Machine shops and press shops need a floor-standing six-axis industrial robot arm that lifts parts of up to 40 kg, with gripper, between pallets and machines. Today two people and a hoist do this, and the machines wait. The arm must reach through a machine's loading opening, stand in coolant spray, and turn to whatever lies behind it.

After a power cut the arm must know its position at once. One person must be able to free any single joint by hand. The gripper needs eight signal lines, brought from the floor to the elbow. A separate control cabinet supplies 400 V three-phase and 24 V.

| Target | Value |
|---|---|
| Load | 40 kg, centred up to 200 mm ahead of the tool face and 100 mm aside |
| Reach, base axis to wrist centre | 2.55 m |
| Travel, axes 1 to 6 | ±180°; -90 to 150°; -180 to 75°; ±400°; -125 to 120°; ±400° |
| Speed, axes 1 to 6 | 175, 175, 175, 250, 250, 360 °/s |
| Repeatability | 0.1 mm |
| Loading opening to enter | 250 × 250 mm, 900 mm deep |
| Floor area, with fixings | 950 × 700 mm at most |
| Mass, with floor fixing | 560 kg at most |
| Protection | IP67, 5 to 45 °C |
| Tool interface | ISO 9409-1-100-6-M8 |
| Yearly volume | 1,500 |
| Cost to make, without cabinet | 20,000 dollars at most |

# The design

**What a stretched arm asks**

The wrist centre must stand 2.55 m from axis 1. I put axis 2 175 mm forward, axis 3 1,095 mm beyond it, and the wrist 1,270 mm along a forearm set 175 mm above axis 3. That gives 175 + 1,095 + √(1,270² + 175²) = 2,552 mm.

The tool face lies 135 mm from axis 5, so the load's centre is 335 mm ahead and 100 mm aside, a lever of 350 mm. From the load alone, axes 4 and 5 each hold 40 × 9.81 × 0.35 = 137 N m, and axis 6 holds 39 N m.

With estimated link masses, axis 2 holds 9.81 × (40 × 2.71 + 25 × 2.36 + 115 × 1.2 + 65 × 0.55) = 3,350 N m. The terms are load, wrist, forearm with elbow, and lower arm. Axis 3 holds about 1,060 N m.

**Keeping the motors out of the opening**

A motor on axis 5 itself would be the simplest drive. But the reducer's outer face is 69 mm from the centreline and the motor is 135 mm long. With 108 mm on the other side the wrist would be 312 mm wide, and the opening is 250 mm.

So the three wrist motors sit behind the elbow, and motors 5 and 6 drive through the hollow forearm. The wrist is then 216 mm wide over its covers. Two concentric steel tubes, 35 × 2 and 15 × 2 mm, carry axes 5 and 6. Mitre and spur gears in the wrist take the drive round the corners. Three steady bearings hold the tubes. I estimate the first whirl near 6,000 rpm against 3,540 rpm at axis 6's full speed, still to be tested.

**One lower arm, beside the elbow**

A parallel linkage would keep motor 3 low, but it cannot pass its dead centres, and axis 3 must turn 255°. Motor and reducer 3 therefore ride at the elbow. Their 37 kg cost axis 2 about 400 N m.

A forked lower arm would need more than 242 mm between its cheeks for the elbow housing to turn through. A single arm on the right leaves the housing free. It is a box section with 8 mm walls.

**Six drives against six loads**

- Axis 1 works mainly against inertia, about 750 kg m² at full stretch. A peak of 3,700 N m reaches full speed in 0.6 s.
- Axis 2 is rated at 3,450 N m, with a 9,000 N m peak. Its motor gives 22 N m × 185 = 4,070 N m before losses. At 175 °/s it turns 5,396 rpm, and its limit is 5,400.
- Axis 3 is rated at 1,600 N m, through 156 to 1.
- Axis 4 is rated at 155 N m, through 51.4 to 1.
- Axis 5 is rated at 230 N m, through 102.5 to 1. Its motor runs at up to 4,375 rpm when axis 4 turns too; 4,800 is allowed.
- Axis 6 is rated at 100 N m, through 59 to 1.

Axes 1, 2, 3, 5 and 6 use bought cycloidal reducers, whose own bearings carry the joints; a ball bearing also supports axis 5. Motors 1 and 3 are one type and motors 4 to 6 another, which serves the cost aim.

At first the cost aim also decided axis 4. A hollow precision reducer would let the tubes through with little backlash. Two spur stages, 14 to 112 and 14 to 90 teeth, also let them through and should cost less, but have more backlash, and too much for 0.1 mm. At peak the last wheel carries 400 / 0.0675 = 5.9 kN on 22 mm of face, so all gears are case-hardened 16MnCr5. Axis 1's two gears are ground after hardening, and run with 0.1 mm of play. The other flanks are unground, and backlash pays for that.

**Iron where threads are short, aluminium at the elbow**

Axis 2 has 100 N m in hand, which is 9 kg at the elbow. The elbow housing, forearm, rear cover and wrist covers are therefore A356. Base, frame, lower arm, wrist body, tilt housing and spindle are ductile iron, for stiffness and, in the wrist body, for M5 threads only 7 mm long.

All these are sand castings. At 1,500 a year a pattern and cores pay, while welding such boxes would take hours each. Casting asks for 1.5° of draft and about 3 mm of stock on machined faces. The lower arm is stress-relieved, and both its reducer seats are bored in one clamping, so that no second set-up disturbs the 1,095 mm.

Aluminium grows away from steel bearing cups. At 65 °C the 140 mm cup loses about 0.06 mm of grip, so it starts 0.09 mm tight.

Gears and shafts are turned, then hobbed or milled. Flat plates are laser-cut, the floor plate is plasma-cut, and the eight cable saddles are stamped. Gaskets are die-cut NBR. The motor plate is milled 6061, because it sets the gear centres.

**Thirteen cables through a turning base**

Each motor has a power-and-brake cable and a resolver cable; the thirteenth carries the gripper's signals. Looped outside the base, they would snag over a full turn. They rise through a 62 mm pipe in the middle of axis 1 instead.

Of their length, 1,340 mm lies free. Half a turn is then 134° a metre, or 490° if the upright stretch takes it all. The cables are bought for 540°. Four branch off to motors 1 and 2. The other nine climb the lower arm's outer side and end at the elbow, so none of them passes axes 4 to 6.

A battery-backed board counts the resolvers' turns with the power off. Six buttons on the connector box release the brakes singly, on 24 V from the cabinet. Without it nobody pinned by the arm could be freed in a power cut, so the cabinet gets a 24 V battery of 2 Ah that then feeds the buttons, and only them. One brake draws 0.75 A at most, so even half the charge holds it open for 1.3 hours. Axes 2 and 3 drop once released, and an off-centre load can swing axes 4 to 6, so arm and load must be slung or propped first.

**Stopping after half a turn each way**

A fixed stop would cost axis 1 part of its circle. Instead a 28 mm pin hangs in a socket on the frame. A lug on the base pushes it up to 18° aside before the socket holds it, so the axis reaches 180° in both directions. Polyurethane blocks end axes 2 and 3.

**Floor plate**

I estimate 14 kN m of overturning in an emergency stop. Six M16 anchors in a plate of 820 × 604 mm then see about 10 kN at worst. A wider plate would lower that but take floor.

**Building and opening it up**

Reducer 1 goes into the frame, and the base is screwed on from below. Motor 1, reducer 2, lower arm and motor 2 follow. The elbow is built on a bench with forearm, gears and wrist motors, then hung on the arm. The drive tubes slide in as one unit, and the wrist's 22 mm spigot centres it before the splines meet. Harness, oil and covers follow, and the floor plate comes last.

The harness comes out through a 140 × 84 mm hand hole behind the connector box, with the robot still bolted down. M5 screws that reach oil are precoated with sealant and must be renewed whenever they are removed.

**Check against the brief**

- Load: not yet shown. Axis 2 has only 3% in hand on estimated masses, and axis 4 at most 12% before the wrist's own weight, so their heating is to be tested. The links must be weighed; if they and axis 4's new reducer use up the 3%, axis 2 needs a stronger drive. The tilting load on the reducers' own bearings is to be confirmed with their supplier.
- Reach: met, 2,552 mm.
- Travel: met joint by joint; the cable loops at axes 2 and 3 are to be tested at both ends.
- Speed: within every motor's limit, with almost no margin on motor 2. It then generates 70 × 5.396 = 378 V, and motor 3 at its full speed 82 × 4.55 = 373 V, against a 400 V supply; the torque that both have left there is to be worked out and tested, and may call for lower-voltage windings.
- Repeatability: missed where the load on axis 4 changes sides. Its backlash is 0.08 / 67.5 + 0.08 / 56 / 6.43 = 0.0014 rad, or 0.19 mm at a tool face 135 mm off the axis. Axis 1 gear play can add 0.1 / 130 / 37.5 × 2,552 = 0.05 mm at full reach; unground gears, with 0.18 mm of play, would add 0.09 mm. Axis 5's spur gears add (3 × 0.06 / 24 + 0.1 / 60) / 41 × 135 = 0.03 mm, its mitre gears and splines more. Ground flanks won't cure axis 4: from 5 to 65 °C its 78 mm centres in aluminium open by 0.05 mm more than the steel gears grow, which alone frees 0.07 mm at the tool. It must get the hollow precision reducer, and the play of all axes, with the bought reducers' own, must be summed and brought under 0.1 mm; the reducer's room and weight in the elbow are to be worked out. Where the load stays on one side, repeatability is to be tested.
- Opening: met with the wrist square to it, 216 × 176 mm; for the depth, 1,000 mm of forearm lies ahead of the elbow housing. Rolled 45° by axis 4 the wrist spans about 260 mm and does not pass.
- Floor area: met, 820 × 604 mm.
- Mass: met as drawn, 505 kg with the floor plate; axis 4's reducer and the stronger stops of axes 1 and 2 must fit in the 55 kg left.
- IP67 and temperature: to be tested.
- Position after a power cut, eight signal lines: provided, to be tested.
- Single brake release: provided, in a power cut from the cabinet's battery; to be tested.
- Tool interface: met, with six M8 on 100 mm, a 63 mm pilot and an 8 mm dowel.
- Volume: the processes suit 1,500 a year; capacity is to be tested.
- Cost: not costed, so 20,000 dollars isn't shown; a costing is due before release. Shared motors and sand castings serve it; axis 1's ground flanks add to it, and axis 4's reducer will.

Three weak spots remain. At full load, reach and speed axis 1 carries ½ × 750 × 3.05² = 3.5 kJ. I estimate that the stop pin absorbs 1.3 to 2.1 kJ as it bends, so it does not stop that crash alone, and it must be changed afterwards. The stop must take all 3.5 kJ plus the push of a live motor, and still leave 180° each way: a thicker pin or a buffer on the lug is to be worked out, and the castings checked for its force. Axis 2 can bring ½ × 620 × 3.05² = 2.9 kJ to a block of 60 × 44 × 20 mm. To stop that while squeezed by half, the block would have to push back with 290 kN on average, or 110 N/mm², far more than polyurethane gives. Axis 2 must get larger buffers, with lugs to match; what axis 3's blocks and lugs can take is to be worked out, and larger ones fitted if that is too little. Some shrinkage is also likely in the lower arm's outer wall, the wrist body and the rear cover, so the first castings are X-rayed there.

Not yet in the model that follows, and all needed before its release:

- axis 1's stronger stop
- axis 2's larger buffers and their lugs
- axis 4's hollow reducer

design.py (build123d, millimetres) builds the pieces and their assembly, and ends with product, the parts list, where each made piece names the folder of its shop programs. Its other words: bodies: what moves as one, the first standing still; joins: how the copies of a body hold; joints: a tree, each at 0 in the pose drawn; couples: gears, screws, belts and cables; followers: pushed along until they touch; order: each copy with the way it comes from, and how far; show: about six seconds of the product at work; stands: false if it is held, hung or bolted down; mounted: what a wall, door or bench holds; pushed: stays until it is moved on; yearly: how many are made in a year; spec: the ratings, loads, sizes and flows of such a product; drives: what moves each axis; tools: tool points with their payload; harnesses: wires and cables with their ends, holds and runs, cut to length. Part 1 of 5:

FILE: design.py
"""Six-axis industrial robot arm: 40 kg payload, 2.55 m reach.

Each link is drawn with x forward, y to the robot's left and z up.
"""

from contextlib import contextmanager
from functools import cache
from math import acos, asin, atan, atan2, copysign, cos, degrees, pi, radians, sin, sqrt, tan
from types import SimpleNamespace as Sizes

from build123d import *


# ---- Axes and pose
PLATE_T = 20
SHOULDER_X, SHOULDER_Z = 175, 495
LOWER_ARM = 1095
ELBOW_OFFSET = 175
FOREARM = 1270
FLANGE_X = 135
POSE = {1: 0, 2: -46, 3: 59, 4: 0, 5: 90, 6: 0}
RANGE = {1: (-180, 180), 2: (-90, 150), 3: (-180, 75), 4: (-400, 400), 5: (-125, 120), 6: (-400, 400)}
SPEED = {1: 175, 2: 175, 3: 175, 4: 250, 5: 250, 6: 360}
PAYLOAD = 40

# ---- Shop sizes
STOCK = 3  # on cast faces that are machined
DRAFT = 1.5
SLOPE = tan(radians(DRAFT))
LEAD_IN, EDGE_BREAK = 0.5, 0.4
TIGHT, TAPER_TIGHT = 0.01, 0.04  # interference of ball bearings and of taper roller bearings
CUP_TIGHT = 0.09  # of taper roller cups in aluminium: 0.03 is left at 65 C
SLIDING = 0.02  # play of a ring that slides into its seat
MARK_DEPTH, MARK_3_ANGLE = 1.5, -35  # V-notches that meet at the zero of each axis
SPIGOT_PLAY = 0.12
DOWEL_D, DOWEL_FLOAT = 6, 0.5  # a dowel that only clocks a piece stands in a slot, with this much room each way
END_PLAY = 0.3  # of a shaft between two housings
GASKET_FREE, GASKET_T = 1.2, 1  # as cut, and squeezed
CORD, GROOVE_DEPTH, GROOVE_W = 2, 1.6, 2.5  # O-rings
PITCH = {3: 0.5, 4: 0.7, 5: 0.8, 6: 1, 8: 1.25, 10: 1.5, 12: 1.75, 16: 2}
TAP_DRILL = {3: 2.5, 4: 3.3, 5: 4.2, 6: 5, 8: 6.8, 10: 8.5, 12: 10.2, 16: 14}
CLEAR = {3: 3.4, 4: 4.5, 5: 5.5, 6: 6.6, 8: 9, 10: 11, 12: 13, 16: 17.5}
SPOT = {4: 8, 5: 10, 6: 11, 8: 14, 10: 17, 12: 20, 16: 32}
CAP_HEAD = {3: (5.5, 2.5), 4: (7, 3), 5: (8.5, 4), 6: (10, 5), 8: (13, 6), 10: (16, 8), 12: (18, 10), 16: (24, 14)}  # ISO 4762: head, key
CENTRE = [(0, 0)]
UP, DOWN, LEFT, RIGHT, FRONT, REAR = (0, 0, 1), (0, 0, -1), (0, 1, 0), (0, -1, 0), (1, 0, 0), (-1, 0, 0)

# ---- Floor plate and base
PLATE_REAR, PLATE_FRONT, PLATE_HALF, PLATE_CORNER = -525, 295, 302, 158
ANCHORS = [(x, side * y) for x, y in ((-474, 133), (-85, 270), (266, 133)) for side in (-1, 1)]
LEVELLING_HOLES = [(x, side * 271) for x in (-347, 110) for side in (-1, 1)]
BASE_R, BASE_RIM_Z, BASE_TOP = 213, 122, 150
BASE_WALL, BASE_DECK_Z = 10, 122
TUNNEL_X, TUNNEL_HALF, TUNNEL_TOP = -310, 160, 180
FOOT_ANGLES, FOOT_REACH, FOOT_T, FOOT_BOLT_RADII = (125, -125), 288, 35, (222, 260)
FRONT_FOOT_X, FRONT_BOLTS = 276, [(246, -68), (246, 68)]
SLEEVE_D, SLEEVE_L, SLEEVES = 20, 34, [(-84, -200), (-84, 200)]
RIB_ANGLES = (-100, -80, -60, -40, 40, 60, 80, 100)
STOP_X, STOP_Y, STOP_PIVOT_Z, STOP_TIP_Z, STOP_D, STOP_SWING = 259, 24, 296, 198, 28, 18
FORK_LOW, FORK_TOP, FORK_HALF = 250, 311, 42
PIVOT_D, PIVOT_L = 12, 50
STOP_LUG_TOP = 220
DRAIN_Y, DRAIN_Z, SUMP_Y = 190, 132, 50  # oil drain of axis 1
LEVEL_PAD, LEVEL_PAD_Z, LEVEL_OUTLINE = (-240, -80), 188, [(-22, -24, 8), (22, -24, 8), (22, 24, 8), (-22, 24, 8)]
LEVEL_COVER_T, LEVEL_SCREWS = 3, [(-13, 0), (13, 0)]
PIPE_D, PIPE_BORE, PIPE_LOW, PIPE_TOP = 70, 62, 128, 328
BULKHEAD_X, ENTRY_AT, EARTH_AT = -200, (0, 92), (106, 110)
HATCH, HATCH_RIM, HATCH_T = (140, 84), 18, 5  # hand hole in the bulkhead, and the plate that shuts it
HATCH_SCREWS = [*((u, v) for u in (-79, -30, 30, 79) for v in (-51, 51)), (-79, 0), (79, 0)]
SHELF_REACH = 60  # from that plate to the harness's clamp
POST_X, POST_Y, POST_Z, POST_H, POST_W, POST_T = -304, 128, 182, 132, 76, 4
POST_SCREWS = [(20, -26), (20, 0)]
POST_MARK_Y = 125

# ---- Connector box; places on its rear face are (y, z)
BOX_REAR, BOX_HALF, BOX_LOW, BOX_TOP, BOX_WALL = -400, 154, 16, 180, 5
BOX_SCREWS = [(y, z) for y in (-142, 142) for z in (46, 150)]
BUTTONS = [(-18 - 44 * k, z) for z in (146, 116) for k in range(3)]
POWER_SOCKET, POWER_CUTOUT = (68, 134), (82, 35)  # heavy-duty housing, size 16 B
POWER_SCREWS = [(u, v) for u in (-51.5, 51.5) for v in (-16, 16)]
ROUND_SOCKETS, ROUND_THREAD = [(-62, 68), (-106, 68)], 25
SPARE_PORTS = [(96, 78), (48, 78), (-10, 78)]
BOND_SCREWS = [(48, 31), (-10, 31)]  # for the floor cables' earth straps
BOARD_X, BOARD_T = -382, 1.6
BRAKE_BOARD = Sizes(at=(-62, 131), size=(120, 66), holes=[(u, v) for u in (-55, 55) for v in (-28, 28)])
MEASURING_BOARD = Sizes(at=(43, 64), size=(156, 66), holes=[(u, v) for u in (-73, 0, 73) for v in (-28, 28)])
BATTERY, BATTERY_SCREWS = (14, 134), [(0, -29), (0, 29)]
SIGN_Z, SIGN_T, SIGN_SCREWS = 181, 3, [(-358, -105), (-358, 105)]
EYE_Z, EYE_T, EYE_SCREWS = 72, 5, (116, 130)

# ---- Frame
DRUM_R, DRUM_LOW, DRUM_TOP = 157, 225, 305
MOTOR_1_ANGLE, MOTOR_1_Z = 172, 312
GEARS_1_Z, GEAR_ROOM_TOP = 262, 290
BARREL_2_R, SEAT_2_Y, MOTOR_2_Y = 160, -10, 90
DECK_Z = 334
COLLAR_D, COLLAR_Z, WATER_DRAINS = 84, 316, [(-35, 315), (35, 315)]  # they keep water in the upright off the seal of axis 1
# End stops. The lower arm's edge, at a lever from the axis, squeezes a block flat against a cast lug.
DAMPERS = {2: Sizes(length=60, width=44, y=-116, edge=134, levers=(215, 180)), 3: Sizes(length=56, width=28, y=-111, edge=109, levers=(140, 140))}
DAMPER_H, DAMPER_GAP, DAMPER_BACK, DAMPER_SCREWS = 20, 1.5, 4, [(0, -16), (0, 16)]
ARM_PILOT = 6  # depth of the lower arm's seats on the reducers
OIL_R = 80  # of the plugs round motors 2 and 3

# ---- Lower arm. Rows: height, half width, inner y, outer y, inner and outer corner radius
ARM_PARTING = -118
ARM_WALL = 8
ARM_ROWS = [(-136, 136, -76, -150, 10, 14), (-70, 136, -74, -178, 12, 26), (0, 136, -73, -192, 14, 36), (150, 134, -73, -204, 20, 42),
            (450, 126, -86, -210, 22, 42), (700, 117, -96, -210, 18, 40), (900, 110, -98, -207, 16, 38), (1000, 106, -102, -192, 12, 34),
            (1095, 105, -103, -160, 10, 18), (1150, 105, -103, -143, 9, 12), (1200, 105, -104, -134, 8, 8)]
HUB_2 = Sizes(z=0, r=136, face=-70, floor=-117, trough=33, toward=90, window=(76, 26), window_at=81)
HUB_3 = Sizes(z=LOWER_ARM, r=105, face=-100, floor=-120, trough=36, toward=-90, window=(52, 20), window_at=-55)
ARM_BOSSES = [(x, z) for x in (-62, 62) for z in (215, 505, 815)]
ARM_BOSS_Y, ARM_PEEP_HOLE, ARM_TIE = -213, (10, 1108), (-22, 490)

# ---- Elbow housing, from the point of the forearm's axis above axis 3
SEAM_X, NOSE_X, NOSE_R = -201, 270, 87
HOUSE_RIGHT, HOUSE_LEFT, HOUSE_TOP, HOUSE_LOW, HOUSE_LOW_LEFT = -88, 154, 124, -286, -234
HOUSE_WALL, SEAM_LIP = 9, 4
BARREL_3_R, SEAT_3_Y, MOTOR_3_Y = 127, -50, 50
HOUSE_BOSSES = [(-128, 90), (10, 90), (-128, 12)]
HOUSE_RAMP, HOUSE_RIDGE = [(50, -10, 4), (124, -10, 4), (124, 62, 4), (50, 106, 4)], [(100, -7, 3), (114, -7, 3), (114, 64, 3), (100, 72, 3)]
RAMP_RELIEF, RIDGE_RELIEF = [(58, -2, 5), (116, -2, 5), (116, 57, 5), (58, 92, 5)], [(98, 2, 4), (110, 2, 4), (110, 56, 4), (98, 63, 4)]  # the core follows the ramp, for an even wall
SEAM_PADS, SEAM_HOLES, LIFTING_BOSS = [(-160, -111, -76), (-170, -262, -208)], [(-187, -153), (-187, -194)], [(-133, -293)]
STOP_LUG_3 = [(129, -5, 3), (129, -76, 6), (197, -94, 3), (200, -82, 3), (141, -5, 3)]
OIL_4 = [(-55, 70), (-55, 10)]
GLAND_AT, ENTRY_D = (-140, -168), 52
USER_AT, BRACKET_T, BACK_SHELL_L = (20, 40), 3, 46
USER_TIE, USER_TIE_Y = (176, 0), 98
LEDGE_X, MOTOR_PLATE_T, BEARING_WALL_X = -90, 12, -27
MOTOR_PLATE = [(-77, -52, 12), (-39, -84, 12), (-30, -124, 12), (-3, -124, 12), (13, -138, 12), (143, -122, 12), (143, 100, 12), (-77, 100, 12)]
MOTOR_PLATE_SCREWS = [(-70, 39), (-30, 82), (36, 82), (98, 72), (136, 38), (130, -111), (70, -111), (20, -129), (-29, -92), (-70, -39)]
SUNK_SCREW, SUNK_DEPTH, MOTOR_PLATE_DOWELS = (137, -41), 5.5, [(-58, 86), (100, -111)]  # one screw lies under motor 4
JACKING_HOLES = [(0, 88), (115, -111)]
WHEEL_4_WAY, FIRST_WHEEL_WAY = 139, 115  # openings in the ledge
PINION_BOSS_X, PINION_JOURNAL = -49, 12  # outboard bearing of pinion 4
LAY_JOURNAL, LAY_SEAT = 16, 17
COVER_WALL, COVER_PARTING = 4, SEAM_X + 3.5
COVER_BACK = [(-212, 140, 0), (-261, 6, 20), (-261, -84, 16), (-252, -104, 8), (-256, -180, 200), (-214, -305, 0)]
COVER_SCREWS = [(-85, 92), (-85, -22), (-85, -136), (-85, -245), (151, 90), (151, 10), (151, -122), (151, -208), (33, 120), (33, -271)]

# ---- Forearm and wrist
TUBE_X, CONE_X, WRIST_SEAM = 274, 880, -186
TUBE_R, CONE_R = 53, 79
REAR_BEARING_X, FRONT_BEARING_X, SPINDLE_D = -21, 218, 140
NOSE_SEAL_DEPTH, NOSE_RELIEF_D = 15, 150  # behind the seal the bore clears the spindle's flange and lets oil to the lip
CUP_SHOULDER_D, CAGE_ROOM = 131, 5  # abutment for the cup of taper roller bearing 32920, clear of its cage
SPINDLE_TAPER, SPINDLE_WAIST, SPINDLE_BORE = (10, 170), 98, 76  # it swells evenly from bearing to bearing
SHIM_T = 0.5  # chosen at assembly to preload the taper roller bearings and to set the mitre gears
TUBE_PCD, CONE_PCD, WRIST_PCD, WHEEL_4_PCD = 120, 81, 134, 68
TUBE_RING, CONE_RING = 132, 95  # O-rings outside the bolt circles
TUBE_PILOT, CONE_PILOT, WRIST_PILOT, CONE_FLANGE_T = 100, 64, 110, 16
WHEEL_4_PILOT, WRIST_SPIGOT = 54, 22
WRIST_PLUG_X, WRIST_PLUG_Z, TILT_PLUG_X, OIL_WAYS = -108, -39, -46, [(-108, -14), (-108, 14)]
CHEEK_R, CHEEK_IN, CHEEK_OUT, WRIST_HALF, TAIL_R = 88, 56, 89, 108, 42
CHEEK_SEAT, CHEEK_FLOOR, WRIST_COVER_T = 63, 69, 9
SPUR_ROOM_R, SPUR_ROOM_TAIL = 70, 27
CROSS_5_X, CROSS_6_X = -144, -96  # the cross shafts
TILT_R, TILT_RIGHT, TILT_LEFT, SEAT_6_X = 49, -54, 26, 88
TRUNNION_D, TRUNNION_PCD = 60, 75
FLANGE = Sizes(d=125, t=12, pcd=100, pilot=63, pilot_depth=6, dowel=8)  # ISO 9409-1-100-6-M8

# ---- Gears
PINION_1, CENTRE_GEAR = Sizes(m=2.5, teeth=32, shift=0, width=22), Sizes(m=2.5, teeth=104, shift=0, width=20)
PINION_4, FIRST_WHEEL = Sizes(m=1, teeth=14, shift=0.3, width=11), Sizes(m=1, teeth=112, shift=-0.3, width=10)
LAY_PINION, WHEEL_4 = Sizes(m=1.5, teeth=14, shift=0.3, width=25), Sizes(m=1.5, teeth=90, shift=-0.3, width=22)
WRIST_GEAR, WHEEL_5 = Sizes(m=1.5, teeth=32, shift=0, width=10), Sizes(m=1.5, teeth=80, shift=0, width=10)
IDLER = Sizes(m=WRIST_GEAR.m, teeth=WRIST_GEAR.teeth, shift=0, width=9)
BEVEL = Sizes(m=2.5, teeth=16, front=13)
THINNING = 0.02  # of each tooth, in modules
BACKLASH_4 = 0.08  # axis 4 runs on fixed centres with unground flanks, and 0.1 of run-out takes 0.073 of this
BACKLASH_1, BACKLASH_5 = 0.1, 0.1  # pinion 1 and the centre gear are ground after hardening; wheel 5 grows in it and stays unground, so it is hobbed thinner
FIRST_WHEEL_X, WHEEL_4_X, WHEEL_5_X = -63, -51, -88
JOURNAL_Z, GEAR_SEAT_Z, GEAR_Z, SHAFT_END_Z = 26, 63, 75, 85  # along a bevel shaft, from its apex
KEEPER_Z, HOLLOW_END_Z = 82.5, 94  # in the hollow one: the seat of the inner shaft's rear thrust washer, and its end
MITRE_BEARING, HOLLOW_BEARING = "6005", "6006"
KEY_L = 18
HOB_RUN_OUT, TUBE_FLOAT = 8, 0.5
OUTER_SPLINE, INNER_SPLINE = Sizes(m=0.8, teeth=28, shift=0.3, width=12, neck=20.6, bore=21.6), Sizes(m=0.8, teeth=12, shift=0.3, width=9, neck=8, bore=9.2)
WRIST_SPLINE = Sizes(m=0.8, teeth=34, shift=0.3, width=12, neck=25.4, bore=26.4)  # its nose houses the seal of the inner shaft
# Drive tubes. rear, front: the shoulders of the two stubs, along the forearm and from the bevel gear's apex; hub, socket: the two lengths of a sleeve
OUTER_TUBE = Sizes(d=35, wall=2, length=1038, rear=-15, front=62, hub=20, socket=15)
INNER_TUBE = Sizes(d=15, wall=2, length=978, rear=16, front=145, hub=17, socket=15)
GLUE_GAP, STEADY_L = 0.04, 12

# ---- Bought units. Reducers: z runs from the flange's seat toward the output; parts are (diameter, from, to)
REDUCERS = {
    1: Sizes(name="hollow cycloidal reducer, 37.5 to 1, 1960 N m", ratio=37.5, flange=(310, 0, 70), case=(270, -15, 70), out=(236, -14, 80), grip=59, pcd=290, count=16, first=19.25, m=10, out_m=12, out_pcd=190, out_group=(6, 16, -30), kg=(17, 22, 2)),
    2: Sizes(name="cycloidal reducer, 185 to 1, 3720 N m", ratio=185, flange=(295, 0, 24), case=(250, -58, 52), out=(222, -56, 60), grip=24, pcd=272, count=24, first=7.5, m=12, out_m=12, out_pcd=192, out_group=(7, 12.5, 90), kg=(14, 27, 0.6)),
    3: Sizes(name="cycloidal reducer, 156 to 1, 1600 N m", ratio=156, flange=(238, 0, 18), case=(190, -44, 43), out=(160, -42, 50), grip=18, pcd=214, count=18, first=0, m=10, out_m=12, out_pcd=128, out_group=(5, 18.5, -90), kg=(8, 13, 0.6)),
    5: Sizes(name="cycloidal reducer, 41 to 1, 245 N m", ratio=41, flange=(133, -6, 0), case=(110, -6, 33), out=(92, -6, 37), grip=6, pcd=123, count=12, first=15, m=5, out_m=8, out_pcd=70, out_group=(2, 26, 60), kg=(1.2, 2, 0.12)),
    6: Sizes(name="cycloidal reducer, 59 to 1, 100 N m", ratio=59, flange=(104, 0, 8), case=(80, -20, 20), out=(66, -19, 25), grip=8, pcd=92, count=8, first=22.5, m=5, out_m=6, out_pcd=46, out_group=(2, 60, 0), kg=(0.8, 1.1, 0.1)),
}
OUTPUT_RINGS = {1: 150, 5: 83}  # O-rings in the output faces that oil can reach
MAIN_MOTOR = Sizes(kind="Main", side=126, corner=33, length=262, flange=14, pilot=110, pcd=145, m=8, shaft=24, reach=50, seat=42, key=(8, 3), end_m=8, o_ring=114)
SHOULDER_MOTOR = Sizes(kind="Shoulder", side=142, corner=39, length=262, flange=14, pilot=130, pcd=165, m=10, shaft=24, reach=50, seat=42, key=(8, 3), end_m=8, o_ring=134)
WRIST_MOTOR = Sizes(kind="Wrist", side=80, corner=23, length=135, flange=8, pilot=60, pcd=90, m=5, shaft=14, reach=24, seat=14, key=(5, 2), end_m=4, o_ring=67)
MOTOR_OF = {1: MAIN_MOTOR, 2: SHOULDER_MOTOR, 3: MAIN_MOTOR, 4: WRIST_MOTOR, 5: WRIST_MOTOR, 6: WRIST_MOTOR}
MOTOR_SCREW_L = {1: 25, 2: 25, 3: 35, 4: 18, 5: 18, 6: 18}  # motors 1 and 2 sit on iron, motor 3 on cast aluminium
BEARINGS = {"6001": (12, 28, 8), "6005": (25, 47, 12), "6006": (30, 55, 13), "16007": (35, 62, 9), "61802": (15, 24, 5), "61812": (60, 78, 10), "61907": (35, 55, 10), "32916": (80, 110, 20), "32920": (100, 140, 25)}
GREASED = ("61802", "61907")  # sealed, in the dry forearm; all others are open, and the oil runs through them
NEEDLES = {"HK1210": (12, 16, 10), "BK1612": (16, 22, 12), "BK1616": (16, 22, 16)}
SEALS = {12: (22, 7), 25: (47, 7), 30: (55, 7), 60: (85, 8), 70: (90, 10), 140: (160, 13)}  # DIN 3760, all with a garter spring
FAST_SEALS, DUST_LIPS = (12, 25, 30), (70,)  # those of fluoro rubber, and those of type AS
CIRCLIPS = {size: Sizes(groove=groove, slot=slot, t=t, width=width, lug=lug, gap=gap, hole=hole) for size, groove, slot, t, width, lug, gap, hole in (
    (12, 11.5, 1.1, 1, 1.8, 3.3, 3.3, 1.7), (25, 23.9, 1.3, 1.2, 3, 4.4, 4.2, 2), (30, 28.6, 1.6, 1.5, 3.5, 5, 4.2, 2),  # DIN 471
    (28, 29.4, 1.3, 1.2, 2.9, 4.8, 5.4, 2), (47, 49.5, 1.85, 1.75, 4.4, 6.4, 7.3, 2.5), (55, 58, 2.15, 2, 5, 6.8, 8, 2.5))}  # DIN 472
MITRE_SHIMS = {25: ("Mitre shim", 30), 30: ("Large mitre shim", 36)}  # outside diameters that the closed bore circlips pass

# ---- Cable clamps
BLOCK, SADDLE_W, SADDLE_T, SADDLE_SCREWS = 46, 24, 2, [(-37, 0), (37, 0)]
TRUNK_D, BUNDLE_D, BRANCH_D = 36, 30, 24
HYBRID_D = {0.75: 8.2, 2.5: 11, 4: 13}  # by mm2: three phases, earth and the brake pair in one screened jacket
RESOLVER_CABLE_D, USER_CABLE_D = 6.8, 8.1
# Multi-cable glands. The rubber insert has a slit hole for each cable, with webs and a rim of 3 or more
BASE_GLAND = Sizes(name="Base", flange=102, pcd=92, o_ring=77, body=74, insert=64, centre=[HYBRID_D[4]], circle=46,
                   cables=[d for wide in (HYBRID_D[2.5], HYBRID_D[0.75], HYBRID_D[0.75], HYBRID_D[2.5], HYBRID_D[0.75], USER_CABLE_D) for d in (wide, RESOLVER_CABLE_D)])
ELBOW_GLAND = Sizes(name="Elbow", flange=82, pcd=68, o_ring=57, body=54, insert=38, centre=[], circle=22, cables=[HYBRID_D[0.75], RESOLVER_CABLE_D] * 3)
GLAND_T, GLAND_H = 5, 20


# ==== Drawing aids

def seat(way, x=0, y=0, z=0):
    """A work plane at a point, facing one of the six ways."""
    return Plane((x, y, z), x_dir=LEFT if way[0] else FRONT, z_dir=way)


def polar(r, angle, centre=(0, 0)):
    return centre[0] + r * cos(radians(angle)), centre[1] + r * sin(radians(angle))


def ring(pcd, count, first=0):
    return [polar(pcd / 2, first + 360 * k / count) for k in range(count)]


def groups(pcd, count, pitch, first):
    """Three groups of holes, as between the cranks of a cycloidal reducer."""
    return [polar(pcd / 2, first + 120 * g + pitch * (k - (count - 1) / 2)) for g in range(3) for k in range(count)]


def flip(points):
    """The same points, seen from the other side."""
    return [(u, -v, *rest) for u, v, *rest in points]


def oblong(u0, u1, v0, v1, r):
    return [(u0, v0, r), (u1, v0, r), (u1, v1, r), (u0, v1, r)]


def teardrop(r, tail_u, tail_r):
    """Corners round a circle at the origin and a smaller one behind it."""
    lean = asin((r - tail_r) / -tail_u)
    head, tail = r * tan(pi / 4 + lean / 2), tail_r * tan(pi / 4 - lean / 2)
    return [(r, -head, r), (r, head, r), (tail_u - tail_r, tail, tail_r), (tail_u - tail_r, -tail, tail_r)]


def belt(*wheels):
    """Corners of a line that runs anticlockwise round circles (u, v, radius); those of negative radius lie outside it."""
    lines = []
    for (u0, v0, r0), (u1, v1, r1) in zip(wheels, wheels[1:] + wheels[:1]):
        normal = atan2(v1 - v0, u1 - u0) - acos((r0 - r1) / Vector(u1 - u0, v1 - v0).length)
        lines.append(Vector(cos(normal), sin(normal)))
    return [(*tuple(Vector(u, v) + (a + b) * (r / (1 + a.dot(b))))[:2], abs(r)) for (u, v, r), a, b in zip(wheels, lines[-1:] + lines, lines)]


def corner_arcs(corners):
    """Start, middle and end of the arc at each corner (u, v, radius) of a closed outline."""
    points = [Vector(c[0], c[1]) for c in corners]
    for k, (corner, p) in enumerate(zip(corners, points)):
        r = corner[2] if len(corner) > 2 else 0
        a, b = (points[k - 1] - p).normalized(), (points[(k + 1) % len(points)] - p).normalized()
        half = radians(a.get_angle(b)) / 2
        yield (p + a * r / tan(half), p + (a + b).normalized() * (r / sin(half) - r), p + b * r / tan(half)) if r else (p, None, p)


def outline(corners):
    """The face inside corners (u, v, radius)."""
    arcs, edges = list(corner_arcs(corners)), []
    for (start, middle, end), following in zip(arcs, arcs[1:] + arcs[:1]):
        if middle is not None:
            edges.append(Edge.make_three_point_arc(start, middle, end))
        if (following[0] - end).length > 1e-6:
            edges.append(Edge.make_line(end, following[0]))
    face = Face(Wire(edges))
    return face if face.normal_at().Z > 0 else outline(corners[::-1])


def grown(corners, by):
    """The outline moved outward by a distance."""
    points = [Vector(c[0], c[1]) for c in corners]
    hand = 1 if sum(a.cross(b).Z for a, b in zip(points, points[1:] + points[:1])) > 0 else -1
    out = []
    for k, (corner, p) in enumerate(zip(corners, points)):
        a, b = (p - points[k - 1]).normalized(), (points[(k + 1) % len(points)] - p).normalized()
        q = p + Vector(a.Y + b.Y, -a.X - b.X) * (hand * by / (1 + a.dot(b)))
        r = corner[2] if len(corner) > 2 else 0
        out.append((q.X, q.Y, max(r + (by if hand * a.cross(b).Z > 0 else -by), 0.5) if r else 0))
    return out


def prism(plane, corners, height, mode=Mode.ADD):
    return extrude(plane * outline(corners), height, dir=plane.z_dir, mode=mode)


def lofted(plane, sections, mode=Mode.ADD, ruled=True):
    """A body through outlines at heights above a plane."""
    return add(Solid.make_loft([plane.offset(height) * outline(corners).outer_wire() for height, corners in sections], ruled), mode=mode)


def drafted(plane, corners, *heights, mode=Mode.ADD):
    """An outline drawn from the parting plane to one side or both, with draft."""
    return lofted(plane, [(h, grown(corners, -abs(h) * SLOPE)) for h in sorted((0, *heights))], mode)


def revolved(plane, corners, mode=Mode.ADD, at=(0, 0)):
    """Corners (radius, height, corner radius) turned about the plane's normal."""
    origin = plane.from_local_coords(at)
    return revolve(Plane(origin, x_dir=plane.x_dir, z_dir=-plane.y_dir) * outline(corners), Axis(origin, plane.z_dir), mode=mode)


def lying(plane, corners, pull):
    """A round body whose axis lies in the parting: its two ends are roofed, for draft along the pull."""
    (r0, z0), (r1, z1) = corners[0][:2], corners[-1][:2]
    with BuildPart() as body:
        revolved(plane, [(0, z0 - 6), (r0, z0 - 6), *corners[1:-1], (r1, z1 + 6), (0, z1 + 6)])
        drafted(Plane(plane.origin, x_dir=plane.z_dir, z_dir=pull), oblong(z0 - r0 * SLOPE, z1 + r1 * SLOPE, -200, 200, 0), -180, 180, mode=Mode.INTERSECT)
    add(body.part)


def bosses(plane, points, d, depth, mode=Mode.ADD, edge=2, draft=2):
    """Round cast bosses that end on the plane and widen below it."""
    for at in points:
        revolved(plane, [(0, -depth), (d / 2 + depth * tan(radians(draft)), -depth), (d / 2, 0, edge), (0, 0)], mode, at)


def eased(rows, x):
    """The row at x on smooth curves through the given rows."""
    k = max(i for i in range(len(rows) - 1) if i == 0 or rows[i][0] <= x)
    h = rows[k + 1][0] - rows[k][0]
    t = (x - rows[k][0]) / h

    def rate(i, j):
        p, q = ((rows[n + 1][j] - rows[n][j]) / (rows[n + 1][0] - rows[n][0]) for n in (max(i - 1, 0), min(i, len(rows) - 2)))
        return 2 * p * q / (p + q) if p * q > 0 else 0

    return [(1 + 2 * t) * (1 - t) ** 2 * rows[k][j] + t * (1 - t) ** 2 * h * rate(k, j) + t * t * (3 - 2 * t) * rows[k + 1][j] + t * t * (t - 1) * h * rate(k + 1, j)
            for j in range(1, len(rows[0]))]


def shifted(points, by):
    return [(u + by[0], v + by[1], *rest) for u, v, *rest in points]


def steps(z, *runs, inside=False):
    """Points (radius, z) along diameters given as (diameter, up to z), with a lead-in on each edge."""
    points, sign = [], -1 if inside else 1
    for k, (d, end) in enumerate(runs):
        drops = [sign * (d - runs[n][0]) / 2 if 0 <= n < len(runs) else 9 for n in (k - 1, k + 1)]
        a, b = (min(LEAD_IN, 0.6 * drop) if drop > 0 and d else 0 for drop in drops)
        points += [(d / 2 - sign * a, z)] * bool(a) + [(d / 2, z + a), (d / 2, end - b)] + [(d / 2 - sign * b, end)] * bool(b)
        z = end
    return points


def sleeve(d, bore, z0, z1, mode=Mode.ADD):
    return revolved(Plane.XY, oblong(bore / 2, d / 2, z0, z1, 0), mode)


def o_ring_groove(bore, z):
    """In a face that lies at z."""
    sleeve(bore + CORD + GROOVE_W, bore + CORD - GROOVE_W, z - GROOVE_DEPTH, z + GROOVE_DEPTH, Mode.SUBTRACT)


def sink(plane, points, corners):
    """Takes a turned form away at each point."""
    form = revolved(Plane.XY, corners, Mode.PRIVATE).solid()
    add([plane.location * Pos(*at) * form for at in points], mode=Mode.SUBTRACT)


# ==== Machined features. Each cuts the piece that is being built, and is listed for its operation sheet.

FEATURES = []


def feature(kind, name, plane=Plane.XY, **sizes):
    FEATURES.append(Sizes(kind=kind, name=name, plane=plane, **sizes))


def faced(name, plane):
    """All stock above the plane."""
    feature("face", name, plane)
    prism(plane, oblong(-700, 700, -700, 700, 0), 30, Mode.SUBTRACT)


def pocketed(name, plane, corners, above):
    feature("pocket", name, plane, corners=corners, above=above)
    prism(plane, corners, above, Mode.SUBTRACT)


def bored(name, plane, d, depth, at=(0, 0), above=0, cored=0, island=0, fit=False):
    """A round seat. One that fits is finished, with a lead-in; an island is a spigot left standing."""
    feature("bore", name, plane, d=d, depth=depth, at=at, above=above, cored=cored, island=island, fit=fit)
    wall = [(d / 2, -LEAD_IN), (d / 2 + LEAD_IN, 0)] if fit and not above else [(d / 2, above)]
    spigot = [(island / 2 - LEAD_IN, above), (island / 2, above - LEAD_IN)] if island else [(0, above)]
    sink(plane, [at], [(island / 2, -depth), (d / 2, -depth), *wall, *spigot])


def broken(name, plane):
    """The open edges round the cut faces in a plane are broken, too finely to be drawn."""
    feature("edge", name, plane)


def chamfered(name, plane):
    """The edges round the cut faces in a plane are broken, and drawn so."""
    rims = [face.outer_wire() for face in faces().filter_by(plane) if abs(plane.to_local_coords(face.center()).Z) < 0.01]
    feature("rims", name, plane, rims=rims)
    chamfer([edge for rim in rims for edge in rim.edges()], EDGE_BREAK)


def drill_point(d):
    return d / 2 * tan(radians(20))


def drilled(name, plane, points, d, depth, above=0, reamed=False):
    pilot = d - reamed * (0.2 if d <= 13 else 0.5)
    feature("ream" if reamed else "drill", name, plane, points=points, d=d, depth=depth, above=above, pilot=pilot)
    rest = [(pilot / 2, -depth - 1), (pilot / 2, -depth)] if reamed else []
    sink(plane, points, [(0, -depth - reamed - drill_point(pilot)), *rest, (d / 2, -depth), (d / 2, above), (0, above)])


def tapped(name, plane, points, m, depth, pitch=None, drill_to=None, through=False):
    pilot = m - pitch if pitch else TAP_DRILL[m]
    pitch = pitch or PITCH[m]
    drill_to = drill_to or depth + 3 * pitch
    feature("tap", name, plane, points=points, m=m, depth=depth, pitch=pitch, pilot=pilot, drill_to=drill_to, through=through)
    depth += 2.5 * pitch * through
    sink(plane, points, [(0, -drill_to - drill_point(pilot)), (pilot / 2, -drill_to), (pilot / 2, -depth), (m / 2, -depth), (m / 2, 0), (0, 0)])


def spotted(name, plane, points, d, above):
    """Flat seats for screw heads, down to the plane."""
    feature("spot", name, plane, points=points, d=d, above=above)
    sink(plane, points, oblong(0, d / 2, 0, above, 0))


def oil_ports(name, plane, points, wall):
    """M10 x 1, for DIN 908 plugs."""
    spotted(name, plane, points, 16, 4)
    tapped(name, plane, points, 10, 11, pitch=1, drill_to=max(wall, 14))


def ring_groove(plane, bore):
    """For an O-ring, in a milled face."""
    r = (bore + CORD) / 2
    feature("gland", "O-ring groove", plane, r=r, width=GROOVE_W, depth=GROOVE_DEPTH)
    sink(plane, CENTRE, oblong(r - GROOVE_W / 2, r + GROOVE_W / 2, -GROOVE_DEPTH, 1, 0))


def cord_groove(plane, corners):
    """For an O-ring that follows an outline."""
    feature("track", "O-ring groove", plane, corners=corners, width=GROOVE_W, depth=GROOVE_DEPTH)
    band = outline(grown(corners, GROOVE_W / 2)) - outline(grown(corners, -GROOVE_W / 2))
    extrude(plane * band.face(), GROOVE_DEPTH, dir=-plane.z_dir, mode=Mode.SUBTRACT)


def zero_mark(axis, plane, start, end):
    feature("notch", f"zero mark of axis {axis}", plane, points=[start, end], depth=MARK_DEPTH)
    a, b = (plane.from_local_coords(p) for p in (start, end))
    lofted(Plane(a, x_dir=b - a, z_dir=plane.z_dir), [(r - MARK_DEPTH, oblong(-r, (b - a).length + r, -r, r, r)) for r in (0.1, MARK_DEPTH + 2)], Mode.SUBTRACT)


def dowel_slot(plane, points, depth=9, toward=(0, 0)):
    """As wide as the dowel, and long toward the pilot or the other dowel that centres the piece."""
    for at in map(Vector, points):
        along, r = (at - Vector(toward)).normalized(), DOWEL_D / 2
        corners = [(*tuple(at + along * u + Vector(-along.Y, along.X) * v)[:2], r) for u, v, _ in oblong(-r - DOWEL_FLOAT, r + DOWEL_FLOAT, -r, r, r)]
        feature("slot", "slot of a dowel", plane, corners=corners, width=DOWEL_D, depth=depth)
        prism(plane.offset(-depth), corners, depth, Mode.SUBTRACT)


def clamp_seat(name):
    pocketed("seat of a cable clamp", CLAMPS[name], oblong(-52, 52, -16, 16, 11), 6)
    tapped("screws of a cable clamp", CLAMPS[name], SADDLE_SCREWS, 6, 10)


def gland_seat(plane, at, wall):
    bored("face of the cable gland", plane, ELBOW_GLAND.flange + 6, 0, at, above=STOCK + 1)
    bored("cable entry", plane, ENTRY_D, wall, at)
    tapped("screws of the cable gland", plane, shifted(gland_screws(ELBOW_GLAND), at), 5, 9, drill_to=10.5)


def needle_seat(name, plane, at):
    """For a drawn cup in aluminium: R6."""
    _, d, width = NEEDLES[name]
    bored(f"seat of needle bearing {name}", plane, d - 2 * TIGHT, width + 0.5, at, fit=True)


def inner_groove(name, plane, bore, d, width):
    """In a milled bore, upward from the plane."""
    feature("recess", name, plane, d=d, width=width, bore=bore)
    sink(plane, CENTRE, oblong(0, d / 2, 0, width, 0))


def clip_z(name):
    """Where a bevel shaft's two bearings end."""
    return JOURNAL_Z + 2 * BEARINGS[name][2]


def bevel_seat(plane, mouth, clear_to, name=MITRE_BEARING):
    """The seat of a bevel shaft's two bearings, with a DIN 472 groove; the plane lies at the apex."""
    d = BEARINGS[name][1]
    bored("room for the bevel gear", plane.offset(mouth), 45, mouth - clear_to)
    bored("seat of the bevel shaft's bearings", plane.offset(mouth), d, mouth - JOURNAL_Z, cored=45, fit=True)
    inner_groove("circlip groove", plane.offset(clip_z(name)), d, CIRCLIPS[d].groove, CIRCLIPS[d].slot)


def key_seat(d, z0, z1, width, depth):
    """DIN 6885, on the +x side of a shaft along z."""
    pocketed("key seat", seat(FRONT, d / 2 - depth), oblong(-width / 2, width / 2, z0, z1, width / 2), depth + 0.5)


def keyway(d, z0, z1, width, depth):
    """DIN 6885, on the +x side of a bore along z."""
    feature("keyway", "keyway", z0=z0, z1=z1, width=width, to=d / 2 + depth)
    prism(Plane.XY.offset(z0), oblong(0, d / 2 + depth, -width / 2, width / 2, 0), z1 - z0, Mode.SUBTRACT)


def turned(outer, inner=()):
    """A body turned from bar about z; both profiles run upward."""
    feature("turn", "turned body", outer=outer, inner=inner)
    revolved(Plane.XY, [*outer, *(inner[::-1] or [(0, outer[-1][1]), (0, outer[0][1])])])


def turned_end(name, way, points, inside=False):
    """One end of a casting, turned to a profile that starts on its end face."""
    feature("end", name, way=way, points=points, inside=inside)
    z0, z1 = points[0][1], points[-1][1]
    sleeve(200, 0, z0, z0 + 20 * way, Mode.SUBTRACT)
    far = 0 if inside else 100
    revolved(Plane.XY, [*points, (far, z1), (far, z0)], Mode.SUBTRACT)


def groove(name, d, root, z0, z1):
    feature("groove", name, d=d, root=root, z0=z0, z1=z1)
    sleeve(*((d + 1, root) if root < d else (root, 0)), z0, z1, Mode.SUBTRACT)


def clip_groove(size, z):
    """DIN 471 or 472, upward from z."""
    groove("circlip groove", size, CIRCLIPS[size].groove, z, z + CIRCLIPS[size].slot)


def thinning(gear):
    if gear in (CENTRE_GEAR, WHEEL_5):
        return (BACKLASH_1 if gear == CENTRE_GEAR else BACKLASH_5) / gear.m - THINNING
    return BACKLASH_4 / 2 / gear.m if gear in (PINION_4, FIRST_WHEEL, LAY_PINION, WHEEL_4) else THINNING


def half_tooth(m, teeth, shift, r, thin=THINNING):
    """Half the angle, in degrees, that a 20 degree involute tooth takes at radius r."""
    pressure = radians(20)
    at = acos(min(m * teeth / 2 * cos(pressure) / r, 1))
    return degrees((pi / 2 + 2 * shift * tan(pressure) - thin) / teeth + tan(pressure) - pressure - tan(at) + at)


def tip_d(gear):
    return gear.m * (gear.teeth + 2 + 2 * gear.shift)


def centres(a, b):
    return a.m * (a.teeth + b.teeth) / 2


def hobbed(gear, z):
    """Spur teeth from z upward, with a tooth on +x."""
    feature("teeth", "spur teeth", gear=gear, z0=z, z1=z + gear.width)
    tip = tip_d(gear) / 2 + 0.1
    root = tip_d(gear) / 2 - 2.25 * gear.m
    foot = max(root, gear.m * gear.teeth / 2 * cos(radians(20)))
    flank = [(r, 180 / gear.teeth - half_tooth(gear.m, gear.teeth, gear.shift, r, thinning(gear))) for r in (foot, (foot + tip) / 2, tip)]
    with BuildSketch(Plane.XY.offset(z - 0.01)) as gap:
        with BuildLine():
            for side in (-1, 1):
                ThreePointArc(*(polar(r, side * a) for r, a in flank))
                if foot > root:
                    Line(polar(root, side * flank[0][1]), polar(foot, side * flank[0][1]))
            Line(polar(root, -flank[0][1]), polar(root, flank[0][1]))
            Line(polar(tip, -flank[2][1]), polar(tip + 0.3, -flank[2][1]))
            Polyline(polar(tip + 0.3, -flank[2][1]), polar(tip + 0.3, flank[2][1]), polar(tip, flank[2][1]))
        make_face()
    all_round(extrude(gap.sketch, gear.width + 0.02, dir=UP, mode=Mode.PRIVATE), gear.teeth)


def stub(spline, shoulder, end):
    """Diameters of a splined end: the teeth, and a nose that finds the sleeve before them."""
    return (tip_d(spline), shoulder + HOB_RUN_OUT + spline.width), (spline.neck, end)


def splined(spline, shoulder):
    groove("run-out of the hob", tip_d(spline), spline.neck, shoulder, shoulder + HOB_RUN_OUT)
    hobbed(spline, shoulder + HOB_RUN_OUT)


def splined_bore(spline, z0, z1):
    """With 0.01 of play on each flank."""
    foot, tip = spline.bore / 2 - 0.02, tip_d(spline) / 2 + 0.1
    flank = [(r, half_tooth(spline.m, spline.teeth, spline.shift, r) + degrees(0.01 / r)) for r in (foot + (tip - foot) * k / 3 for k in range(4))]
    corners = [polar(r, 360 * k / spline.teeth + side * a) for k in range(spline.teeth) for side in (-1, 1) for r, a in flank[::-side]]
    feature("splines", "splines", z0=z0, z1=z1, corners=corners)
    prism(Plane.XY.offset(z0), corners, z1 - z0, Mode.SUBTRACT)


def all_round(gap, teeth):
    with PolarLocations(0, teeth, 180 / teeth):
        add(gap.solid(), mode=Mode.SUBTRACT)


def back_cone(height):
    """Radius and z of a mitre gear's back cone, at a height above its pitch circle."""
    r = BEVEL.m * BEVEL.teeth / 2
    return r + height * sqrt(0.5), r - height * sqrt(0.5)


def bevel_head(hub):
    tip, root = back_cone(BEVEL.m), back_cone(-1.25 * BEVEL.m - 1)
    return [(tip[0] * BEVEL.front / tip[1], BEVEL.front), tip, root, (hub / 2, root[1])]


def bevel_teeth():
    """Straight mitre teeth with the apex at the origin and a tooth on +x."""
    cone, flank = BEVEL.m * BEVEL.teeth * sqrt(0.5), []
    for height in (-1.25, -0.55, 0, 0.55, 1.15):
        r = cone + height * BEVEL.m
        gap = 180 / BEVEL.teeth - half_tooth(BEVEL.m, BEVEL.teeth * sqrt(2), -0.03, r) * sqrt(2)
        radius, z = back_cone(height * BEVEL.m)
        flank.append(polar(radius / z, gap))
    feature("bevel", "bevel teeth", flank=flank, teeth=BEVEL.teeth, front=BEVEL.front, tip=back_cone(BEVEL.m), root=back_cone(-1.25 * BEVEL.m))
    corners = [*flank, *flip(flank)[::-1]]
    gap = lofted(Plane.XY, [(z, [(u * z, v * z) for u, v in corners]) for z in (BEVEL.front - 1, JOURNAL_Z - 2)], Mode.PRIVATE).solid()
    all_round(gap, BEVEL.teeth)


def blank(corners, t, holes=(), windows=()):
    """A flat piece of sheet with round holes (u, v, d) and windows."""
    with BuildSketch() as flat:
        add(outline(corners))
        for u, v, d in holes:
            with Locations((u, v)):
                Circle(d / 2, mode=Mode.SUBTRACT)
        for window in windows:
            add(outline(window), mode=Mode.SUBTRACT)
    feature("blank", "blank", face=flat.sketch.face(), t=t, corners=corners, holes=holes, windows=windows)
    extrude(flat.sketch, t, dir=UP)


def folded(path, width, t, holes, notch=None):
    """A strip whose underside follows the corners (x, z), bent square at a radius of one thickness. Holes: (leg, along it, y, d)."""
    feature("strip", "bent strip", path=path, width=width, holes=holes, notch=notch, t=t)
    points = [Vector(*p) for p in path]
    ways = [(b - a).normalized() for a, b in zip(points, points[1:])]
    ups = [Vector(-w.Y, w.X) * t for w in ways]
    under, over = [(*path[0], 0)], [(*tuple(points[0] + ups[0])[:2], 0)]
    for k, p in enumerate(points[1:-1]):
        rises = ways[k].cross(ways[k + 1]).Z > 0
        under.append((p.X, p.Y, t * (2 if rises else 1)))
        over.append((*tuple(p + ups[k] + ups[k + 1])[:2], t * (1 if rises else 2)))
    prism(seat(RIGHT, y=width / 2), [*under, (*path[-1], 0), (*tuple(points[-1] + ups[-1])[:2], 0), *over[::-1]], width)
    legs = [Plane((p.X, 0, p.Y), x_dir=(w.X, 0, w.Y), z_dir=(u.X, 0, u.Y)) for p, w, u in zip(points, ways, ups)]
    for leg, along, y, d in holes:
        sink(legs[leg], [(along, y)], oblong(0, d / 2, 0, t, 0))
    if notch:
        prism(legs[-1], notch, t, Mode.SUBTRACT)


# ==== Places that several pieces share

def clamp_plane(way, x, y, z, turn=0):
    """A cable clamp's seat; the cables run along its y."""
    plane = seat(way, x, y, z)
    return Plane(plane.origin, x_dir=plane.x_dir * cos(radians(turn)) + plane.y_dir * sin(radians(turn)), z_dir=way)


def case_holes(axis):
    return ring(REDUCERS[axis].pcd, REDUCERS[axis].count, REDUCERS[axis].first)


def output_holes(axis):
    return groups(REDUCERS[axis].out_pcd, *REDUCERS[axis].out_group)


def output_dowel(axis):
    """Between two groups of screws."""
    return [polar(REDUCERS[axis].out_pcd / 2, REDUCERS[axis].out_group[2] + 180)]


def motor_holes(motor, at=(0, 0)):
    return shifted(ring(motor.pcd, 4, 45), at)


def stop_planes(axis):
    """At each end of the range, in the frame or the elbow housing: the middle of a damper's seat, facing the lower arm. Its x is the link's y."""
    size = DAMPERS[axis]
    for side, angle, lever in zip((-1, 1), RANGE[axis], size.levers):
        arm = Pos(SHOULDER_X, 0, SHOULDER_Z) * Rot(0, angle, 0) if axis == 2 else Pos(0, 0, -ELBOW_OFFSET) * Rot(0, -angle, 0)
        yield Plane(arm * seat((-side, 0, 0), side * (size.edge + DAMPER_GAP + DAMPER_H), size.y, lever if axis == 2 else -lever).location)


def beside(stop, y):
    """A plane that faces right, with its x out of a damper's seat."""
    return Plane((stop.origin.X, y, stop.origin.Z), x_dir=stop.z_dir, z_dir=RIGHT)


def damper_seats(axis):
    size = DAMPERS[axis]
    for stop in stop_planes(axis):
        pocketed("seat of a damper", beside(stop, size.y + size.width / 2 + 1), oblong(0, 26, -size.length / 2 - 11, size.length / 2 + 11, 11), size.width + 5)
        tapped("screws of the dampers", stop, DAMPER_SCREWS, 6, 10)


def wrist_cover_screws(tail):
    """51 apart at most."""
    head, end = Vector(polar(CHEEK_R - 8, 111)), Vector(polar(TAIL_R - 7, 111, (tail, 0)))
    spans = round(-tail / WRIST_GEAR_PITCH)
    edge = [tuple(head + (end - head) * (k / spans))[:2] for k in range(1, spans + 1)]
    return [*(polar(CHEEK_R - 8, a) for a in range(-111, 112, 37)), *edge, *flip(edge), (tail - TAIL_R + 7, 0)]


def wrist_cord(tail):
    return teardrop(SPUR_ROOM_R + 4, tail, SPUR_ROOM_TAIL + 3)


def gland_screws(size):
    return ring(size.pcd, 4, 45)


def hatch_outline(by=0, r=20):
    w, h = HATCH[0] / 2 + by, HATCH[1] / 2 + by
    return oblong(-w, w, -h, h, r)


CLAMPS = {"base": clamp_plane(UP, BULKHEAD_X - GASKET_T + SHELF_REACH, 0, ENTRY_AT[1] - (BLOCK - 1) / 2, -90), "window": clamp_plane(UP, -25, 116, 425), "case": clamp_plane(LEFT, -178, 102, 284),
          "drum": clamp_plane(RIGHT, 22, -160, 274, -82), "shoulder": clamp_plane(RIGHT, 0, ARM_BOSS_Y, 135), "arm": clamp_plane(RIGHT, 4, ARM_BOSS_Y, 950, -50),
          "elbow": clamp_plane(FRONT, 170, 0, -154, -90), "side": clamp_plane(LEFT, -8, 158, -40, 90)}
FOOT_BOLTS = [*FRONT_BOLTS, *(polar(r, a) for a in FOOT_ANGLES for r in FOOT_BOLT_RADII)]
BOARD_BOSSES = [*shifted(BRAKE_BOARD.holes, BRAKE_BOARD.at), *shifted(MEASURING_BOARD.holes, MEASURING_BOARD.at), *shifted(BATTERY_SCREWS, BATTERY)]
MOTOR_1_AT = polar(centres(PINION_1, CENTRE_GEAR), MOTOR_1_ANGLE)
CENTRE_GEAR_SCREWS = ring(100, 6)
SOCKET_BOSSES, EYE_BOSSES = shifted(POWER_SCREWS, POWER_SOCKET), [(y, EYE_Z) for y in EYE_SCREWS]
OIL_1_SEAT, OIL_1 = seat(LEFT, y=DRUM_R), flip([(-30, 280), (30, 264)])
OIL_2 = [polar(OIL_R, 0), polar(OIL_R, 90)]
DRAIN = seat(LEFT, 0, DRAIN_Y, DRAIN_Z)
MARK_2 = seat(RIGHT, SHOULDER_X, HUB_2.face + 2, SHOULDER_Z + BARREL_2_R - 1)

MARK_3 = Plane(Pos(0, 0, -ELBOW_OFFSET) * Rot(0, MARK_3_ANGLE, 0) * seat(RIGHT, 0, HUB_3.face + 4, -BARREL_3_R - 3).location)
PIVOT = seat(REAR, -STOP_X - PIVOT_L / 2, STOP_Y, STOP_PIVOT_Z)
LEFT_PADS = seat(LEFT, y=HOUSE_LEFT + 4)
USER_SCREWS = [(0, -12), (0, 12)]
LAY_AT = (centres(LAY_PINION, WHEEL_4), 0)
LAY_HUB_X = LEDGE_X + 1.1  # the first wheel's hub, ahead of its thrust washer
CUP_KEEPER = shifted([(0, 16)], LAY_AT)  # a screwed washer laps over the needle cup in the motor plate
MOTOR_4_ANGLE, MOTOR_5_ANGLE = -70, -78
WRIST_MOTORS = {4: polar(centres(PINION_4, FIRST_WHEEL), MOTOR_4_ANGLE, LAY_AT), 5: polar(centres(WRIST_GEAR, WHEEL_5), MOTOR_5_ANGLE), 6: (0, 0)}
PLATE_CORD = belt((0, 0, WHEEL_4_WAY / 2 + 4), (*WRIST_MOTORS[5], WRIST_MOTOR.pilot / 2 + 4.5), (*motor_holes(WRIST_MOTOR, WRIST_MOTORS[5])[3], -8),
                  (*WRIST_MOTORS[4], WRIST_MOTOR.pilot / 2 + 4.5), (*SUNK_SCREW, -7), (*motor_holes(WRIST_MOTOR, WRIST_MOTORS[4])[0], 7.5), (*LAY_AT, FIRST_WHEEL_WAY / 2 + 4))
PINION_4_END = PINION_BOSS_X + NEEDLES["HK1210"][2] + 1
IDLER_SEAT = [SHAFT_END_Z - (IDLER.width + side * BEARINGS["6001"][2]) / 2 for side in (1, -1)]  # its bearing lies under the middle of its teeth
HUB_X = LEDGE_X - MOTOR_PLATE_T + WRIST_MOTOR.reach - WRIST_MOTOR.seat  # the shoulders of the wrist motors' shafts
TUBE_SCREWS, CONE_SCREWS, WHEEL_4_SCREWS, TRUNNION_SCREWS = ring(TUBE_PCD, 12, 15), ring(CONE_PCD, 10, 18), ring(WHEEL_4_PCD, 8, 22.5), ring(TRUNNION_PCD, 6, 30)
WRIST_SCREWS, WRIST_DOWEL = [polar(WRIST_PCD / 2, side + a) for side in (-90, 90) for a in (-27, -9, 9, 27)], (WRIST_PCD / 2, 0)
WRIST_COVER_DOWELS = [polar(CHEEK_R - 8, a) for a in (-92, 92)]
WHEEL_4_DOWEL = [(WHEEL_4_PCD / 2, 0)]
WRIST_PLUG, TILT_PLUG = seat(DOWN, WRIST_PLUG_X, 0, WRIST_PLUG_Z), seat(REAR, TILT_PLUG_X)
STEADY_X = CONE_X + 5 - BEARINGS["61907"][2]
INNER_SEAL_X = -70
SET_SCREW = seat(REAR, -12, 0, HUB_X + 7)
WRIST_GEAR_PITCH = centres(WRIST_GEAR, WRIST_GEAR)


# ==== Outer shapes of the castings, with their machining stock

def foot_plane(angle, z=0):
    return Plane((0, 0, z), x_dir=(*polar(1, angle), 0), z_dir=UP)


def clamp_pad(plane, depth):
    lofted(plane, [(h, oblong(-46 - w, 46 + w, -12 - w, 12 + w, 6 + w)) for h, w in ((-depth, 1 + depth * SLOPE), (2, 0))])


@cache
def base_outside():
    with BuildPart() as base:
        revolved(Plane.XY, [(0, -STOCK), (BASE_R + 2, -STOCK), (BASE_R - 2, BASE_RIM_Z, 10), (DRUM_R + 3, BASE_TOP - 9, 5), (DRUM_R, BASE_TOP + STOCK), (0, BASE_TOP + STOCK)])
        with BuildPart():  # the cable tunnel to the connector box
            prism(seat(REAR, -110), flip([(-TUNNEL_HALF - 3, -STOCK, 0), (TUNNEL_HALF + 3, -STOCK, 0), (TUNNEL_HALF - 3, TUNNEL_TOP, 20), (-TUNNEL_HALF + 3, TUNNEL_TOP, 20)]), 230)
            lofted(Plane.XY, [(z, oblong(TUNNEL_X - stock, 0, -200, 200, 0)) for z, stock in ((-5, 5.5), (TUNNEL_TOP + 5, 2))], Mode.INTERSECT)
        for angle in RIB_ANGLES:
            lofted(foot_plane(angle), [(BASE_RIM_Z - 8, oblong(140, BASE_R - 5, -10, 10, 4)), (BASE_RIM_Z + 9, oblong(140, BASE_R - 8, -8, 8, 4)), (BASE_TOP - 1, oblong(140, DRUM_R + 8, -7, 7, 4))])
        for angle in FOOT_ANGLES:
            lofted(foot_plane(angle), [(z, [(170, -root, 0), (tip, -half, 10), (tip, half, 10), (170, root, 0)])
                                       for z, root, tip, half in ((-STOCK, 80, FOOT_REACH, 42), (FOOT_T, 78, FOOT_REACH - 2, 41), (BASE_RIM_Z + 8, 52, 222, 44))])
        drafted(seat(UP, z=-STOCK), [(160, -115, 0), (FRONT_FOOT_X, -84, 24), (FRONT_FOOT_X, 84, 24), (160, 115, 0)], FOOT_T + STOCK + 2)
        lofted(Plane.XY, [(FOOT_T - 5, oblong(197, STOP_X + 15, -STOP_Y - 23, -STOP_Y + 23, 5)), (BASE_RIM_Z - 4, oblong(200, STOP_X + 13, -STOP_Y - 18, -STOP_Y + 18, 5)),
                          (STOP_LUG_TOP, oblong(STOP_X - 27, STOP_X + 11, -STOP_Y - 12, -STOP_Y + 12, 5))])  # lug of the axis 1 stop
        drafted(seat(UP, z=BASE_RIM_Z - 8), oblong(-16, 16, 140, DRAIN_Y + STOCK, 4), BASE_TOP - BASE_RIM_Z + 6)  # boss of the oil drain
        drafted(seat(UP, POST_X, POST_Y, TUNNEL_TOP - 14), oblong(4, 34, -38, 14, 6), 18)
        for angle in FOOT_ANGLES:
            lofted(foot_plane(angle), [(z, [(198 - w, -25 - w, 22 + w), (320, -25 - w, 0), (320, 25 + w, 0), (198 - w, 25 + w, 22 + w)]) for z, w in ((FOOT_T + 2, 0), (FOOT_T + 6, 3), (TUNNEL_TOP + 10, 7))], Mode.SUBTRACT)
        drafted(seat(UP, *LEVEL_PAD, TUNNEL_TOP - 4), LEVEL_OUTLINE, LEVEL_PAD_Z - TUNNEL_TOP + 6)  # pad for the level that calibrates the axes
    return base.part


def box_outline(by=0):
    return grown(oblong(-BOX_HALF, BOX_HALF, BOX_LOW, BOX_TOP, 22), by)


@cache
def box_outside():
    rim = TUNNEL_X - GASKET_T
    with BuildPart() as box:
        lofted(seat(FRONT), [(BOX_REAR - 2, box_outline(-5)), (rim + STOCK, box_outline())])
        fillet(box.edges().group_by(Axis.X)[0], 10)
        for y, z in BOX_SCREWS:  # scallops for the screws
            side = 1 if y > 0 else -1
            lofted(seat(FRONT, 0, y + 20 * side, z), [(BOX_REAR - 3, oblong(-31, 31, -11, 11, 10)), (rim - 11, oblong(-28, 28, -8, 8, 7))], Mode.SUBTRACT)
        for _, y in SIGN_SCREWS:  # ribs under the sign plate
            lofted(seat(FRONT, y=y), [(BOX_REAR + 14, oblong(-6, 6, BOX_TOP - 9, SIGN_Z + 2, 2)), (rim + STOCK, oblong(-8, 8, BOX_TOP - 9, SIGN_Z + 4, 2))])
    return box.part


def upright_sections(wall=0):
    rows = [(262, -70, 138, -52, 80, 30, 60), (318, -101, 200, -63, 104, 34, 62), (385, -98, 272, -62, 96, 34, 46), (450, -86, 300, -42, 88, 30, 40),
            (520, -56, 290, -26, 80, 14, 36), (580, -4, 250, -19, 70, 8, 30), (636, 92, 200, -17, 54, 6, 22)]
    return [(z, grown([(x0 + 2, y0, r0), (x1 - 2, y0, r0), (x1, 0, 0), (x1 - 4, y1, r1), (x0 + 4, y1, r1), (x0, 0, 0)], -wall)) for z, x0, x1, y0, y1, r0, r1 in rows]


@cache
def frame_outside():
    with BuildPart() as frame:
        revolved(Plane.XY, [(0, DRUM_LOW - 7), (DRUM_R, DRUM_LOW - 7), (DRUM_R, DRUM_TOP - 2, 10), (DRUM_R - 18, DRUM_TOP + 1, 8), (DRUM_R - 22, DECK_Z + 2, 10), (0, DECK_Z + 8)])
        size = DAMPERS[2]
        for stop in stop_planes(2):  # lugs behind the dampers
            drafted(beside(stop, -45), oblong(-42, STOCK + 1, -size.length / 2 - 4, size.length / 2 + 4, 4), size.width / 2 - size.y - 44)
        drafted(seat(RIGHT), oblong(-200, 200, DRUM_LOW - 5.5, 400, 0), -170, 170, mode=Mode.INTERSECT)
        prism(seat(RIGHT, y=200), [(-200, MOTOR_1_Z + 1, 0), (-101, MOTOR_1_Z + 1, 4), (-97, 350, 0), (-200, 350, 0)], 400, Mode.SUBTRACT)
        lofted(Plane.XY, upright_sections(), ruled=False)
        revolved(seat(LEFT, SHOULDER_X, 0, SHOULDER_Z), [(0, SEAT_2_Y - 5), (BARREL_2_R - 0.5, SEAT_2_Y - 5), (BARREL_2_R, 0), (BARREL_2_R - 3, 30, 20), (140, 62, 14), (99, 68, 8), (94, MOTOR_2_Y + STOCK), (0, MOTOR_2_Y + STOCK)])
        bosses(seat(LEFT, SHOULDER_X, SEAT_2_Y - STOCK, SHOULDER_Z), [(0, 0)], 2 * BARREL_2_R - 16, 125, Mode.SUBTRACT, 2)  # room for reducer 2
        lofted(seat(RIGHT), [(5 - SEAT_2_Y, oblong(195, 340, 290, 480, 4)), (90, oblong(191, 344, 286, 484, 8))], Mode.SUBTRACT)
        with BuildPart():  # the pinion's case, under motor 1
            case = [(-238, -48, 36), (-70, -134, 0), (-70, 102, 0), (-237, 98, 30), (-240, 0, 0)]
            lofted(Plane.XY, [(232, grown(case, -14)), (250, case), (MOTOR_1_Z + 10, case)])
            drafted(seat(LEFT), flip(oblong(-260, 0, 238, MOTOR_1_Z + 5.5, 0)), -140, 140, mode=Mode.INTERSECT)
        with BuildPart():  # the socket of the stop pin
            back = PIVOT.origin.X - 2
            prism(seat(UP, z=FORK_LOW - 5), [(-215, STOP_Y - FORK_HALF, 0), (back + 0.5, STOP_Y - FORK_HALF, 16), (back, 0, 0), (back + 2, STOP_Y + FORK_HALF, 22), (-215, STOP_Y + FORK_HALF, 0)], 70)
            drafted(seat(LEFT), flip(oblong(-300, -200, FORK_LOW - STOCK, FORK_TOP, 0)), -80, 80, mode=Mode.INTERSECT)
        drafted(MARK_2.offset(MARK_2.origin.Y), oblong(-10, 10, -8, 8, 3), -20, -MARK_2.origin.Y)  # finger of the zero mark
        drafted(seat(LEFT, y=40), flip(oblong(-80, 30, 404, CLAMPS["window"].origin.Z + 4, 5)), 92)  # sill of the cable window
        clamp_pad(CLAMPS["case"], 24)
        clamp_pad(CLAMPS["drum"], 40)
        bosses(OIL_1_SEAT.offset(2), OIL_1, 22, 22)
    return frame.part


def arm_section(z, wall=0):
    half, inner, outer, r_in, r_out = eased(ARM_ROWS, z)
    beyond = max(-z, z - LOWER_ARM, 0)
    half = sqrt((half - wall) ** 2 - beyond ** 2)
    inner, outer = inner - wall, outer + wall
    a, b = (half - abs(y - ARM_PARTING) * 2 * SLOPE for y in (inner, outer))
    r_in, r_out = min(max(r_in - wall, 3), 0.6 * a), min(max(r_out - wall, 3), 0.6 * b)
    return [(-b, outer, r_out), (b, outer, r_out), (half, ARM_PARTING, 0), (a, inner, r_in), (-a, inner, r_in), (-half, ARM_PARTING, 0)]
